**Hand-over after the visit: platen roller for a 4-inch desktop thermal label printer**

The customer builds desktop label printers and needs the platen roller that backs the label under the printhead and feeds it. It wears, so users replace it themselves. Volume is 100,000 a year, for new printers and spares.

**The printer, already fixed**
- The print line is 104 mm long. The head presses on it with 23 N.
- One turn must feed 44 mm of label, in both directions, at up to 200 mm/s.
- The last drive wheel, below and in front of the roller, is module 0.7, 20° (ISO 53 rack), at the centre distance for 28 teeth. Its face runs from 66 to 72.5 mm left of the print line's middle. Peak torque at the roller is 0.1 N m.
- Two frame walls, 3 mm thick, stand 115 mm apart inside. Each has a keyhole seat, 8.3 mm round, with a 7.5 mm mouth open upward.
- Outside each wall, behind the seat, a fixed edge 13.8 mm from the seat's axis is there to latch on.
- The bay is 155 mm long, centred on the print line, with 20 mm free around the axis outside the walls, apart from that wheel and edge.

**Targets**
- Bending under the head: 0.1 mm at most. Surface runout: 0.05 mm at most.
- Free play between the roller's gear and its surface: at most 0.25 mm of label (two dot rows) when the feed reverses.
- Changed without tools, with no more than 20 N at each side to latch or release.
- The service desk strips worn rollers by hand: no fasteners, 60 N at most.
- Mass: 55 g at most.
- No grease near the labels. Expect paper dust, stray label adhesive and a warm head.

**The maker** turns metal and moulds plastics and rubber. Its grinders take metal only, and it has no blasting or priming line.

# The design

**What the printer asks of the roller**

- Feeding 44 mm a turn fixes the diameter: 44 / π = 14 mm. At 200 mm/s the roller turns 4.5 times a second.
- The head puts 11.5 N on each bearing.
- Peak torque gives 100 N mm / 9.8 mm = 10.2 N at the gear's pitch circle, or 10.9 N along the line of action. The gear overhangs its bearing by 10 mm, so that bearing may see 11.8 N more, 23 N in all.

**1. A steel core, stepped at the ends**

The shaft is 303 stainless steel, 6 mm under the rubber and 4.9 mm at the journals. With supports 118 mm apart and 23 N over 104 mm, it bends W(8L³ − 4Lc² + c³) / 384EI = 0.045 mm.

- A plain 4.9 mm rod bends (6/4.9)⁴ = 2.25 times as much, 0.10 mm. That uses up the whole limit and leaves no shoulders to locate the bushings.
- An 8 mm core replaces about 2.5 cm³ of silicone with steel. That adds 17 g and takes the roller to 64 g, over the limit.

The core stands 0.5 mm out of the rubber at each end, so the stationary bushings bear on steel and never rub the cover. An undercut at each shoulder lets the bushing's whole thrust face seat.

**2. A bonded silicone cover**

Silicone of 50 Shore A sheds label adhesive and stands the head's warmth. The wall is 4 mm. The cover is 111.5 mm long, with 1.2 mm chamfers. That leaves 109.1 mm at full diameter, 2.5 mm beyond the print line at each end.

It is moulded and bonded on the core. A separate tube would rely on its stretch to stay put at every reversal. The bond sees only 100 N mm / 3 mm = 33 N over 2,100 mm², or 0.016 MPa.

**3. Getting through a 7.5 mm mouth and staying in an 8.3 mm seat**

- A round bushing of 7.4 mm drops in, but has 0.9 mm of play and lifts out again.
- A round one of 8.2 mm cannot squeeze through, because its bore closes on the journal after 0.1 mm.
- A ball bearing of 5 mm bore is commonly 8 mm outside or more, already wider than the mouth.

So each bushing has an 8.2 mm sleeve with two flats, 7.3 mm across, where it passes the wall. With its lever upright it drops through the mouth. A quarter turn to the rear puts the round part across the mouth, and it cannot lift out.

A lug outside the wall and a finger and nub inside it leave 3.4 mm for the 3 mm wall. The finger's ramp draws in a bushing that sits up to 0.5 mm out of place.

**4. The lever is handle, latch and anti-rotation stop**

Handles on the shaft ends would spin with the roller, and the bay leaves under 5 mm beyond the gear. The levers therefore belong to the bushings. Each reaches 17 mm from the axis, 6.5 mm past the gear's tips, so a finger can get at it.

A catch on the lever overlaps the frame's edge by 0.6 mm. The lever's own flex is the spring. Once caught, it keeps the bushing from turning with the shaft.

**5. Dry acetal bearings**

The bore is 5.0 mm on a 4.9 mm journal. Clear of the undercut, 4.5 mm of length carries load. The worst case is 23 N / (4.9 × 4.5) = 1.0 MPa at 0.07 m/s, or 0.07 MPa m/s. That is near what plain acetal takes dry, but it occurs only at peak torque. The head's load alone gives half of it.

**6. A gear with no slack that still comes off by hand**

The acetal gear has 28 teeth, 21 mm over the tips and 5 mm wide. Tooth bending is 10.2 / (5 × 0.7 × 0.35) = 8 MPa.

A D-shaped bore drives on a flat milled on the shaft. A slip fit only 0.05 mm loose would let the label move 2 × 0.05 / 1.84 × 7 = 0.38 mm at a reversal, over the limit. The fit is therefore a light push: 4.07 mm across the shaft's flat in a bore of 4.06 mm.

An E-clip would hold the gear, but it is a loose fastener. Instead a tongue moulded in the hub clicks into a groove in the shaft. Both have 45° flanks, so a pull cams the tongue out. The end of the flat sets the gear's place, with 1.7 mm of bare shaft between it and the bushing to bring it in line with the drive wheel.

**Making**

- **Shaft:** turned from 6 mm bright bar, which keeps its size under the rubber. The flat runs out at the end, so one straight milling pass cuts it. Then tumbled and passivated.
- **Cover:** the core is blasted and primed outside, since the maker has no line for it. Silicone is transfer-moulded about 0.5 mm oversize on diameter. Rubber cannot be ground here, so it is turned to 14 mm with the gear-end journal in soft jaws and a live centre in the plain end. That is why the plain end has a centre hole.
- **Gear:** injection-moulded, with teeth and bore in the same tool half so they run true to each other. The bore's pin is ground to the push fit after the first shots.
- **Bushings:** injection-moulded in a left and a right cavity. The bore is used as moulded, straight for 5.4 mm, then eased and drafted.
- **Bought finished:** nothing.

**Assembly**

1. Mould the cover on the shaft, cure it, turn it, trim it and check runout.
2. Slide the left bushing on the long journal, lever outward.
3. Take a gear paired with the shaft, line up its flat and push until the tongue clicks and the hub meets the end of the flat.
4. Slide the right bushing on the short journal, lever outward.
5. Check that both bushings spin freely. Pack with nothing pressing on the rubber.

**Check against the brief**

The tight limit for pairing gears with shafts, called for below, is not yet in the model that follows, and release waits for it.

- **Print line of 104 mm:** met, 109.1 mm at full diameter.
- **Feed of 44 mm a turn:** met, π × 14 = 44.0 mm.
- **200 mm/s without grease:** bearing wear to be tested.
- **Drive wheel:** met. The teeth lie from 66.65 to 71.65 mm, inside its face.
- **Torque of 0.1 N m:** met, 8 MPa in the teeth, where acetal stands about 25 MPa in long-run bending, and about 3 × 100 / (1.84² × 5) = 18 MPa at the edge of the bore's flat, against a yield of about 40 MPa at 60 °C.
- **Seats:** met as drawn, 0.1 mm of play in the round and 0.2 mm in the mouth. Trial fit to be done.
- **Room:** met, 138.6 mm long over the lever tab and hub, and 17.1 mm from the axis to the lever's corner.
- **Bending:** met, 0.045 mm.
- **Runout of 0.05 mm:** to be tested. The estimate is 0.03 mm, but a turned rubber surface is less certain than a ground one.
- **Play of 0.25 mm at reversal:** met when new, with none at the flat as drawn. Unsorted, an estimated 1% of rollers would miss it, where tolerances leave the gear loose. Every shaft and gear is therefore gauged across the flat and paired with none loose, which adds a sorting step. Gauges good to 0.005 mm on each piece could pass a pair 0.01 mm loose, which moves the label 2 × 0.01 / 1.84 × 7 = 0.08 mm. The limit permits 0.25 × 1.84 / (2 × 7) = 0.03 mm, so about 0.02 mm is left. Warmed by 30 °C, the acetal bore opens about 4.06 × 30 × 0.00009 = 0.01 mm more than the steel, which leaves 0.01 mm for wear. Wear at the flat over the roller's life has to be measured before release.
- **Latch force of 20 N:** to be tested. The estimate is 9 N, and up to 16 N with the frame's edge and friction at their extremes.
- **Stripping by hand at 60 N:** met as drawn for the gear and bushings, with no fasteners and an estimated 20 N. Missed by an estimated 6% of new gears, at the tight end of the fit. The pairing therefore needs a tight limit too, both across the flat and on the round of the bore, to be found by pull-off trials. The bonded cover stays on the shaft. Question for the customer: may it, or must the service desk part rubber from steel as well?
- **Mass:** met, 47 g.
- **Dust and adhesive:** to be tested.
- **Volume of 100,000 a year:** not shown. It means 400 rollers a day over 250 days, so the maker's cycle times for turning the rubber and pairing the gears have to be worked out.

**Weak spots accepted**

- Moulded bores will give 0.10 to 0.22 mm of play on the journals. Less could bind, and the head's load holds each journal to one side of its bore, though at peak torque the gear's force can shift the one beside it.
- Nothing keeps the right bushing on the shaft outside the printer.
- In the gear's mould, the steel that forms the tongue's slot slides along the bore's pin. Both should be hardened inserts, and bores must be checked for flash.

design.py (build123d, millimetres) builds the pieces and their assembly, and ends with product, the parts list, where each made piece names the folder of its shop programs.

FILE: design.py
"""Platen roller of a 4-inch thermal label printer. Every piece is built with the roller's axis along Z."""
from math import acos, atan2, cos, degrees, pi, radians, sin, tan

from build123d import *


# Rubber cover
COVER_D, COVER_L, COVER_CHAMFER = 14, 111.5, 1.2

# Gear: Z from its inner face outward. ISO 53 basic rack, to mesh with the printer's drive train
MODULE, TEETH, PRESSURE_ANGLE = 0.7, 28, 20
BACKLASH, ROOT_FILLET = 0.1, 0.25
GEAR_D = MODULE * (TEETH + 2)
GEAR_W, TIP_FILLET = 5, 0.1
RECESS_D, HUB_D, HUB_SINK = 14, 9.5, 0.5
WEB, WEB_FILLET, RECESS_DRAFT = 2, 0.5, 3
HUB_TOP = GEAR_W + 1  # the hub stands out of the outer face
BORE_FLAT_Y, LEAD_IN = 1.6, 0.2  # the bore's flat carries the torque
# A tongue in the hub clicks into the shaft's groove; the gear goes on and off by hand
TONGUE_W, TONGUE_T, TONGUE_ROOT, TONGUE_GAP, TONGUE_FILLET = 1.6, 0.8, 1.5, 1, 0.3
BARB_Z, BARB_H, BARB_LAND, BARB_ARC = 4.8, 0.3, 0.3, 32

# Bushings: Z from the inner end outward, the lever along X, lug and catch toward Y
SLEEVE_D = 8.2
BORE, BEARING_L = 5, 5.4  # as moulded; straight where the seat bears
MOUTH_D = BORE + 0.2  # beyond that it is eased and drafted
SEAT_L, SEAT_FLATS = 4.4, 7.3  # passes the mouth of the printer's keyhole while the lever is upright
LUG_TOP, LUG_H, LUG_W, LUG_T = 6.1, 2.6, 3.3, 0.7
LUG_FLANK, LUG_SLOPE = 88, 15
NUB_H, NUB_T, NUB_LAND, NUB_ARC = 0.6, 1, 0.5, 35
FINGER_REACH, FINGER_W, FINGER_RAMP = 5.5, 2.4, 20  # its ramp leads it behind the printer's side wall
LEVER_REACH, LEVER_W, LEVER_T = 17, 4.2, 1.6
TAB_X, TAB_DROP, TAB_W, TAB_FLARE_R = 12.5, 0.6, 5.2, 3
CATCH_X, CATCH_TOP, CATCH_T = 14.4, 3.5, 1.5
CATCH_HOLLOW, CATCH_LEAD = 0.6, 0.7  # the frame's edge rides up the lead-in and drops into the hollow
CATCH_FOOT = 2.6
DRAFT, CORNER_R, EDGE_R = 0.75, 0.5, 0.25
SLEEVE_L = SEAT_L + LEVER_W
LEVER_SIDE = Plane.XY.offset(SEAT_L)

# Shaft: Z from the middle of the cover, the gear toward +Z
CORE_D = 6
RUNNING_PLAY, END_PLAY = 0.1, 0.1  # in each bushing
SHOULDER_OUT = 0.5  # the bushings bear on steel, clear of the rubber
RELIEF_R, RELIEF_FLOOR, RELIEF_L = 0.25, 0.5, 1  # undercut: the whole shoulder takes the end thrust
SHAFT_CHAMFER = 0.4
CENTRE_D, CENTRE_ANGLE = 2, 60  # in the plain end, to dress the cover on
GEAR_PLAY, FLAT_GRIP = 0.02, 0.02  # a light push fit across the D, so that the roller follows a back-feed
FLAT_Y = BORE_FLAT_Y + FLAT_GRIP  # drive flat, from the axis
GROOVE_FLOOR = BARB_LAND + 0.1  # the groove for the gear's barb; both have flanks at 45 degrees
GEAR_GAP = 1.7  # bare shaft between the left bushing and the gear
JOURNAL_D = BORE - RUNNING_PLAY
GEAR_BORE = JOURNAL_D + GEAR_PLAY
SHOULDER_Z = COVER_L / 2 + SHOULDER_OUT
BUSHING_Z = SHOULDER_Z + END_PLAY
GEAR_Z = BUSHING_Z + SLEEVE_L + GEAR_GAP
FLAT_Z = GEAR_Z + HUB_SINK
GROOVE_Z, GROOVE_D = GEAR_Z + BARB_Z, JOURNAL_D - 2 * BARB_H
GEAR_END = GEAR_Z + HUB_TOP
PLAIN_END = -SHOULDER_Z - SLEEVE_L
CENTRE_DEPTH = CENTRE_D / 2 / tan(radians(CENTRE_ANGLE / 2))

HALF_PITCH = 180 / TEETH
AXIS_H = GEAR_D / 2 * cos(radians(HALF_PITCH))
LEAN = degrees(atan2(AXIS_H - COVER_D / 2, GEAR_Z + COVER_L / 2 - COVER_CHAMFER))
LEFT_DROOP, RIGHT_DROOP = 30, 16


def make_shaft():
    r = JOURNAL_D / 2
    with BuildPart() as shaft:
        with BuildSketch(Plane.XY.offset(PLAIN_END)):
            Circle(r)
        extrude(amount=GEAR_END - PLAIN_END)
        chamfer(shaft.edges().filter_by(GeomType.CIRCLE), SHAFT_CHAMFER)
        Cylinder(CORE_D / 2, 2 * SHOULDER_Z)
        # an undercut at each shoulder, the groove for the gear's barb, and the centre hole
        with BuildSketch(Plane.XZ) as cuts:
            with Locations((r, SHOULDER_Z)):
                Polygon((-RELIEF_R, 0), (r, 0), (0, RELIEF_L), (-RELIEF_R, RELIEF_FLOOR), align=None)
            fillet(cuts.vertices().group_by(Axis.X)[0].sort_by(Axis.Y)[0], RELIEF_R)
            mirror(about=Plane.XZ)
            with Locations((GROOVE_D / 2, GROOVE_Z)):
                Trapezoid(GROOVE_FLOOR + 2 * BARB_H, BARB_H, 45, rotation=90, align=(Align.CENTER, Align.MAX))
            with Locations((0, PLAIN_END)):
                Polygon((0, 0), (CENTRE_D / 2, 0), (0, CENTRE_DEPTH), align=None)
        revolve(axis=Axis.Z, mode=Mode.SUBTRACT)
        with Locations((0, FLAT_Y, FLAT_Z)):
            Box(CORE_D, CORE_D, HUB_TOP, align=(Align.CENTER, Align.MIN, Align.MIN), mode=Mode.SUBTRACT)
    return shaft.part


def make_rubber_cover():
    with BuildPart() as cover:
        Cylinder(COVER_D / 2, COVER_L)
        chamfer(cover.edges().filter_by(GeomType.CIRCLE), COVER_CHAMFER)
        Hole(CORE_D / 2)
    return cover.part


def flank_point(r):
    """The point at radius r on the involute flank of a tooth that points along X."""
    pitch_r, pressure = MODULE * TEETH / 2, radians(PRESSURE_ANGLE)
    roll = acos(min(1, pitch_r * cos(pressure) / r))
    angle = (pi * MODULE / 2 - BACKLASH) / (2 * pitch_r) + tan(pressure) - pressure - tan(roll) + roll
    return r * cos(angle), r * sin(angle)


def make_gear():
    tip_r = GEAR_D / 2
    root_r = tip_r - 2.25 * MODULE
    with BuildSketch() as tooth:
        with BuildLine():
            flank = Spline([flank_point(tip_r - k * MODULE / 3) for k in reversed(range(8))])
            Line((0, 0), flank @ 0)
            mirror(about=Plane.XZ)
            x, y = flank_point(tip_r)
            ThreePointArc((x, y), (tip_r, 0), (x, -y))
        make_face()
        fillet(tooth.vertices().group_by(Axis.X)[-1], TIP_FILLET)
    with BuildPart() as gear:
        with BuildSketch() as outline:
            Circle(root_r)
            with PolarLocations(0, TEETH):
                add(tooth.sketch)
            fillet(outline.vertices().filter_by(lambda v: Vector(v).length < root_r + ROOT_FILLET), ROOT_FILLET)
        extrude(amount=GEAR_W)
        # a recess in each face leaves the web in the middle
        for side in (Plane.XY, Plane.YX.offset(-GEAR_W)):
            with BuildSketch(side):
                Circle(RECESS_D / 2)
                Circle(HUB_D / 2, mode=Mode.SUBTRACT)
            extrude(amount=(GEAR_W - WEB) / 2, taper=RECESS_DRAFT, mode=Mode.SUBTRACT)
        fillet(gear.faces().filter_by(Plane.XY).sort_by(Axis.Z)[2:4].edges(), WEB_FILLET)
        Cylinder((HUB_D + RECESS_D) / 4, 2 * HUB_SINK, mode=Mode.SUBTRACT)
        with BuildSketch(Plane.XY.offset(GEAR_W)):
            Circle(HUB_D / 2)
        extrude(amount=HUB_TOP - GEAR_W, taper=RECESS_DRAFT)
        # D-shaped bore
        with BuildSketch():
            Circle(GEAR_BORE / 2)
            split(bisect_by=Plane.XZ.offset(-BORE_FLAT_Y))
        extrude(amount=HUB_TOP, mode=Mode.SUBTRACT)
        hub_face = gear.faces().filter_by(Plane.XY).sort_by(Axis.Z)[1]
        chamfer(hub_face.inner_wires()[0].edges(), LEAD_IN)
        # opposite the flat, a blind slot frees the tongue; above the web it opens into the recess
        back = GEAR_BORE / 2 + TONGUE_T
        for reach, floor in ((back + TONGUE_GAP, TONGUE_ROOT), ((HUB_D + RECESS_D) / 4, (GEAR_W + WEB) / 2)):
            with BuildPart(mode=Mode.SUBTRACT) as slot:
                with BuildSketch(Plane.XY.offset(HUB_TOP)):
                    RectangleRounded(TONGUE_W + 2 * TONGUE_GAP, reach, TONGUE_GAP, align=(Align.CENTER, Align.MAX))
                    Rectangle(TONGUE_W, 2 * back, mode=Mode.SUBTRACT)
                extrude(amount=floor - HUB_TOP, taper=DRAFT)
                fillet(slot.edges().group_by(Axis.Z)[0], TONGUE_FILLET)
        # the tongue's barb, ramped both ways
        ramp = (GEAR_BORE + TONGUE_T - GROOVE_D) / 2
        with BuildSketch(Plane.XZ.rotated((0, 0, -90 - BARB_ARC / 2))):
            with Locations((GROOVE_D / 2, BARB_Z)):
                Trapezoid(BARB_LAND + 2 * ramp, ramp, 45, rotation=90, align=(Align.CENTER, Align.MAX))
        revolve(axis=Axis.Z, revolution_arc=BARB_ARC)
    return gear.part


def finger_tab():
    """The lever's wider end, which flares out toward the outside."""
    with BuildPart() as tab:
        with BuildSketch(LEVER_SIDE):
            with Locations((TAB_X, -TAB_DROP)):
                RectangleRounded(LEVER_REACH - TAB_X, LEVER_T, CORNER_R, align=(Align.MIN, Align.MAX))
        extrude(amount=TAB_W)
        draft(tab.faces().filter_by(Plane.XY, reverse=True), LEVER_SIDE, DRAFT)
        with BuildSketch(Plane.XZ) as plan:
            with Locations((TAB_X - CORNER_R, 0)):
                Rectangle(LEVER_REACH, SEAT_L + TAB_W, align=Align.MIN)
            fillet(plan.vertices(), TAB_FLARE_R)
        extrude(amount=SLEEVE_D, mode=Mode.INTERSECT)
    return tab.part


def make_left_bushing():
    face, back, root = -TAB_DROP, -TAB_DROP - LEVER_T, -SEAT_FLATS / 2
    rise = (back - root) / CATCH_X
    with BuildPart() as bushing:
        # outer half of the sleeve; the lever leaves its underside, and is the spring of the catch
        with BuildSketch(LEVER_SIDE) as outline:
            with BuildLine():
                arm = Polyline((CATCH_X, CATCH_TOP - CATCH_LEAD), (CATCH_X - CATCH_LEAD, CATCH_TOP),
                               (CATCH_X - CATCH_T, CATCH_TOP), (CATCH_X - CATCH_FOOT, face - CATCH_FOOT * rise),
                               (0, root + LEVER_T), (0, root), (CATCH_X, back),
                               (LEVER_REACH, back), (LEVER_REACH, face), (CATCH_X, face))
                SagittaArc(arm @ 1, arm @ 0, CATCH_HOLLOW)
            make_face()
            Circle(SLEEVE_D / 2)
            fillet(outline.vertices().filter_by_position(Axis.X, 0, LEVER_REACH), CORNER_R)
        extrude(amount=LEVER_W)
        draft(bushing.faces().filter_by(Plane.XY, reverse=True), LEVER_SIDE, DRAFT)
        fillet(bushing.edges().group_by(Axis.Z)[-1], EDGE_R)
        add(finger_tab())
        # seat with two flats
        with BuildSketch() as seat:
            Circle(SLEEVE_D / 2)
            Rectangle(2 * SLEEVE_D, SEAT_FLATS, mode=Mode.INTERSECT)
        extrude(amount=SEAT_L)
        # lug, outside the printer's side wall
        with BuildPart():
            with BuildSketch(LEVER_SIDE) as lug:
                with Locations((0, LUG_TOP)):
                    Trapezoid(LUG_W, LUG_H, LUG_FLANK, align=(Align.CENTER, Align.MAX))
                fillet(lug.vertices().group_by(Axis.Y)[-1], CORNER_R)
            extrude(amount=LEVER_W)
            split(bisect_by=Plane((0, LUG_TOP, SEAT_L + LUG_T)).rotated((-LUG_SLOPE, 0, 0)), keep=Keep.BOTTOM)
        fillet(bushing.edges(Select.NEW).filter_by_position(Axis.Z, SEAT_L + EDGE_R, SLEEVE_L), EDGE_R)
        # finger and nub, inside that wall
        with BuildPart():
            with BuildSketch() as finger:
                add(seat.sketch)
                SlotCenterPoint((-FINGER_REACH / 2, 0), (-FINGER_W / 2, 0), FINGER_W)
                fillet(finger.vertices().filter_by_position(Axis.X, -SLEEVE_D / 2, -BORE / 2), CORNER_R)
            extrude(amount=NUB_T)
            split(bisect_by=Plane((-SLEEVE_D / 2, 0, NUB_T)).rotated((0, -FINGER_RAMP, 0)), keep=Keep.BOTTOM)
        with BuildSketch(Plane.XZ):
            with Locations((SLEEVE_D / 2, 0)):
                Polygon((-NUB_H, 0), (NUB_H, 0), (NUB_H, NUB_LAND), (0, NUB_T), align=None)
        revolve(axis=Axis.Z, revolution_arc=NUB_ARC)
        # plain bearing; its inner end is the thrust face
        Hole(BORE / 2)
        with BuildSketch(Plane.XY.offset(SLEEVE_L)):
            Circle(MOUTH_D / 2)
        extrude(amount=BEARING_L - SLEEVE_L, taper=DRAFT, mode=Mode.SUBTRACT)
    return bushing.part


def make_right_bushing():
    return mirror(make_left_bushing(), Plane.XY)


if __name__ == "__main__":
    lying = Rot(0, LEAN, 0) * Pos(GEAR_Z, 0, AXIS_H) * Plane((0, 0, 0), (0, -1, 0), (-1, 0, 0)).location
    centre, left = lying.position, Plane(lying).z_dir

    assembly = Compound(children=[
        lying * Rot(0, 0, HALF_PITCH) * make_shaft(),  # Shaft-1
        lying * make_rubber_cover(),  # Rubber cover-1
        lying * Pos(0, 0, GEAR_Z) * Rot(0, 0, HALF_PITCH) * make_gear(),  # Gear-1
        lying * Pos(0, 0, BUSHING_Z) * Rot(0, 0, -LEFT_DROOP) * make_left_bushing(),  # Left bushing-1
        lying * Pos(0, 0, -BUSHING_Z) * Rot(0, 0, -RIGHT_DROOP) * make_right_bushing(),  # Right bushing-1
    ])

    product = {
        "name": "Printer platen roller",
        "yearly": 100000,
        "part_of": "thermal label printer",
        "pieces": {
            "Shaft": {"folder": "shaft", "material": "stainless steel 303", "finish": "stainless steel"},
            "Rubber cover": {"folder": "rubber_cover", "material": "silicone", "finish": "#454c56 rubber"},
            "Gear": {"folder": "gear", "material": "acetal (POM)", "finish": "#2a2a2a plastic"},
            "Left bushing": {"folder": "left_bushing", "material": "acetal (POM)", "finish": "#424242 plastic"},
            "Right bushing": {"folder": "right_bushing", "material": "acetal (POM)", "finish": "#424242 plastic"},
        },
        "bodies": {
            "left bushing": ["Left bushing-1"],
            "roller": ["Shaft-1", "Rubber cover-1", "Gear-1"],
            "right bushing": ["Right bushing-1"],
        },
        "joins": [
            ["Rubber cover-1", "Shaft-1", "overmould"],
            ["Gear-1", "Shaft-1", "snap"],
        ],
        "joints": [
            {"name": "feed", "type": "hinge", "on": "left bushing", "moves": "roller",
             "at": centre + left * (BUSHING_Z + SEAT_L), "axis": -left},
            # The right bushing rides on the shaft, turns all round and slides off. In use the printer's frame
            # ties it to the left one, keeps it on, and holds both catches
            {"name": "lever", "type": "turn-slide", "on": "left bushing", "moves": "right bushing",
             "at": centre - left * (BUSHING_Z + SEAT_L), "axis": left, "range": {"slide": [-10, 0], "turn": [0, 360]},
             "comes_out": True, "lifted": True, "holds_by": "hand"},
        ],
        "order": [
            {"put": ["Shaft-1"]},
            # the cover is moulded and cured on the shaft, and never slides along it
            {"put": ["Rubber cover-1"], "from": -left, "travel": 125},
            {"put": ["Left bushing-1"], "from": left, "travel": 20},
            {"put": ["Gear-1"], "from": left, "travel": 10},
            {"put": ["Right bushing-1"], "from": -left, "travel": 12},
        ],
        "show": [
            {"move": {"lever.turn": 90 + RIGHT_DROOP}, "seconds": 1},
            {"move": {"lever.turn": 0}, "seconds": 1},
            {"move": {"feed": 720}, "seconds": 4, "steady": True},
        ],
        "tolerances": {  # the gear's push fit: each flat is placed from its own axis
            "Shaft": {"datums": [[0, (FLAT_Y + JOURNAL_D / 2) / 2, FLAT_Z], [JOURNAL_D / 2, 0, GEAR_Z]],
                      "features": [{"at": [0, FLAT_Y, GEAR_Z + GEAR_W / 2], "place": 0.02}]},
            "Gear": {"datums": [[0, (GEAR_BORE + HUB_D) / 4, HUB_SINK], [GEAR_BORE / 2, 0, GEAR_W / 2]],
                     "features": [{"at": [GEAR_BORE / 2, 0, GEAR_W / 2], "size": "JS11"},
                                  {"at": [0, BORE_FLAT_Y, GEAR_W / 2], "place": 0.04}]},
        },
        "carries": [{"on": ["Rubber cover-1"], "newtons": 23}],  # the printhead
        "spec": {"size": [138.5, None, GEAR_D], "grams": 47, "loads": [{"joint": "feed", "newton_metres": 0.1}]},
    }
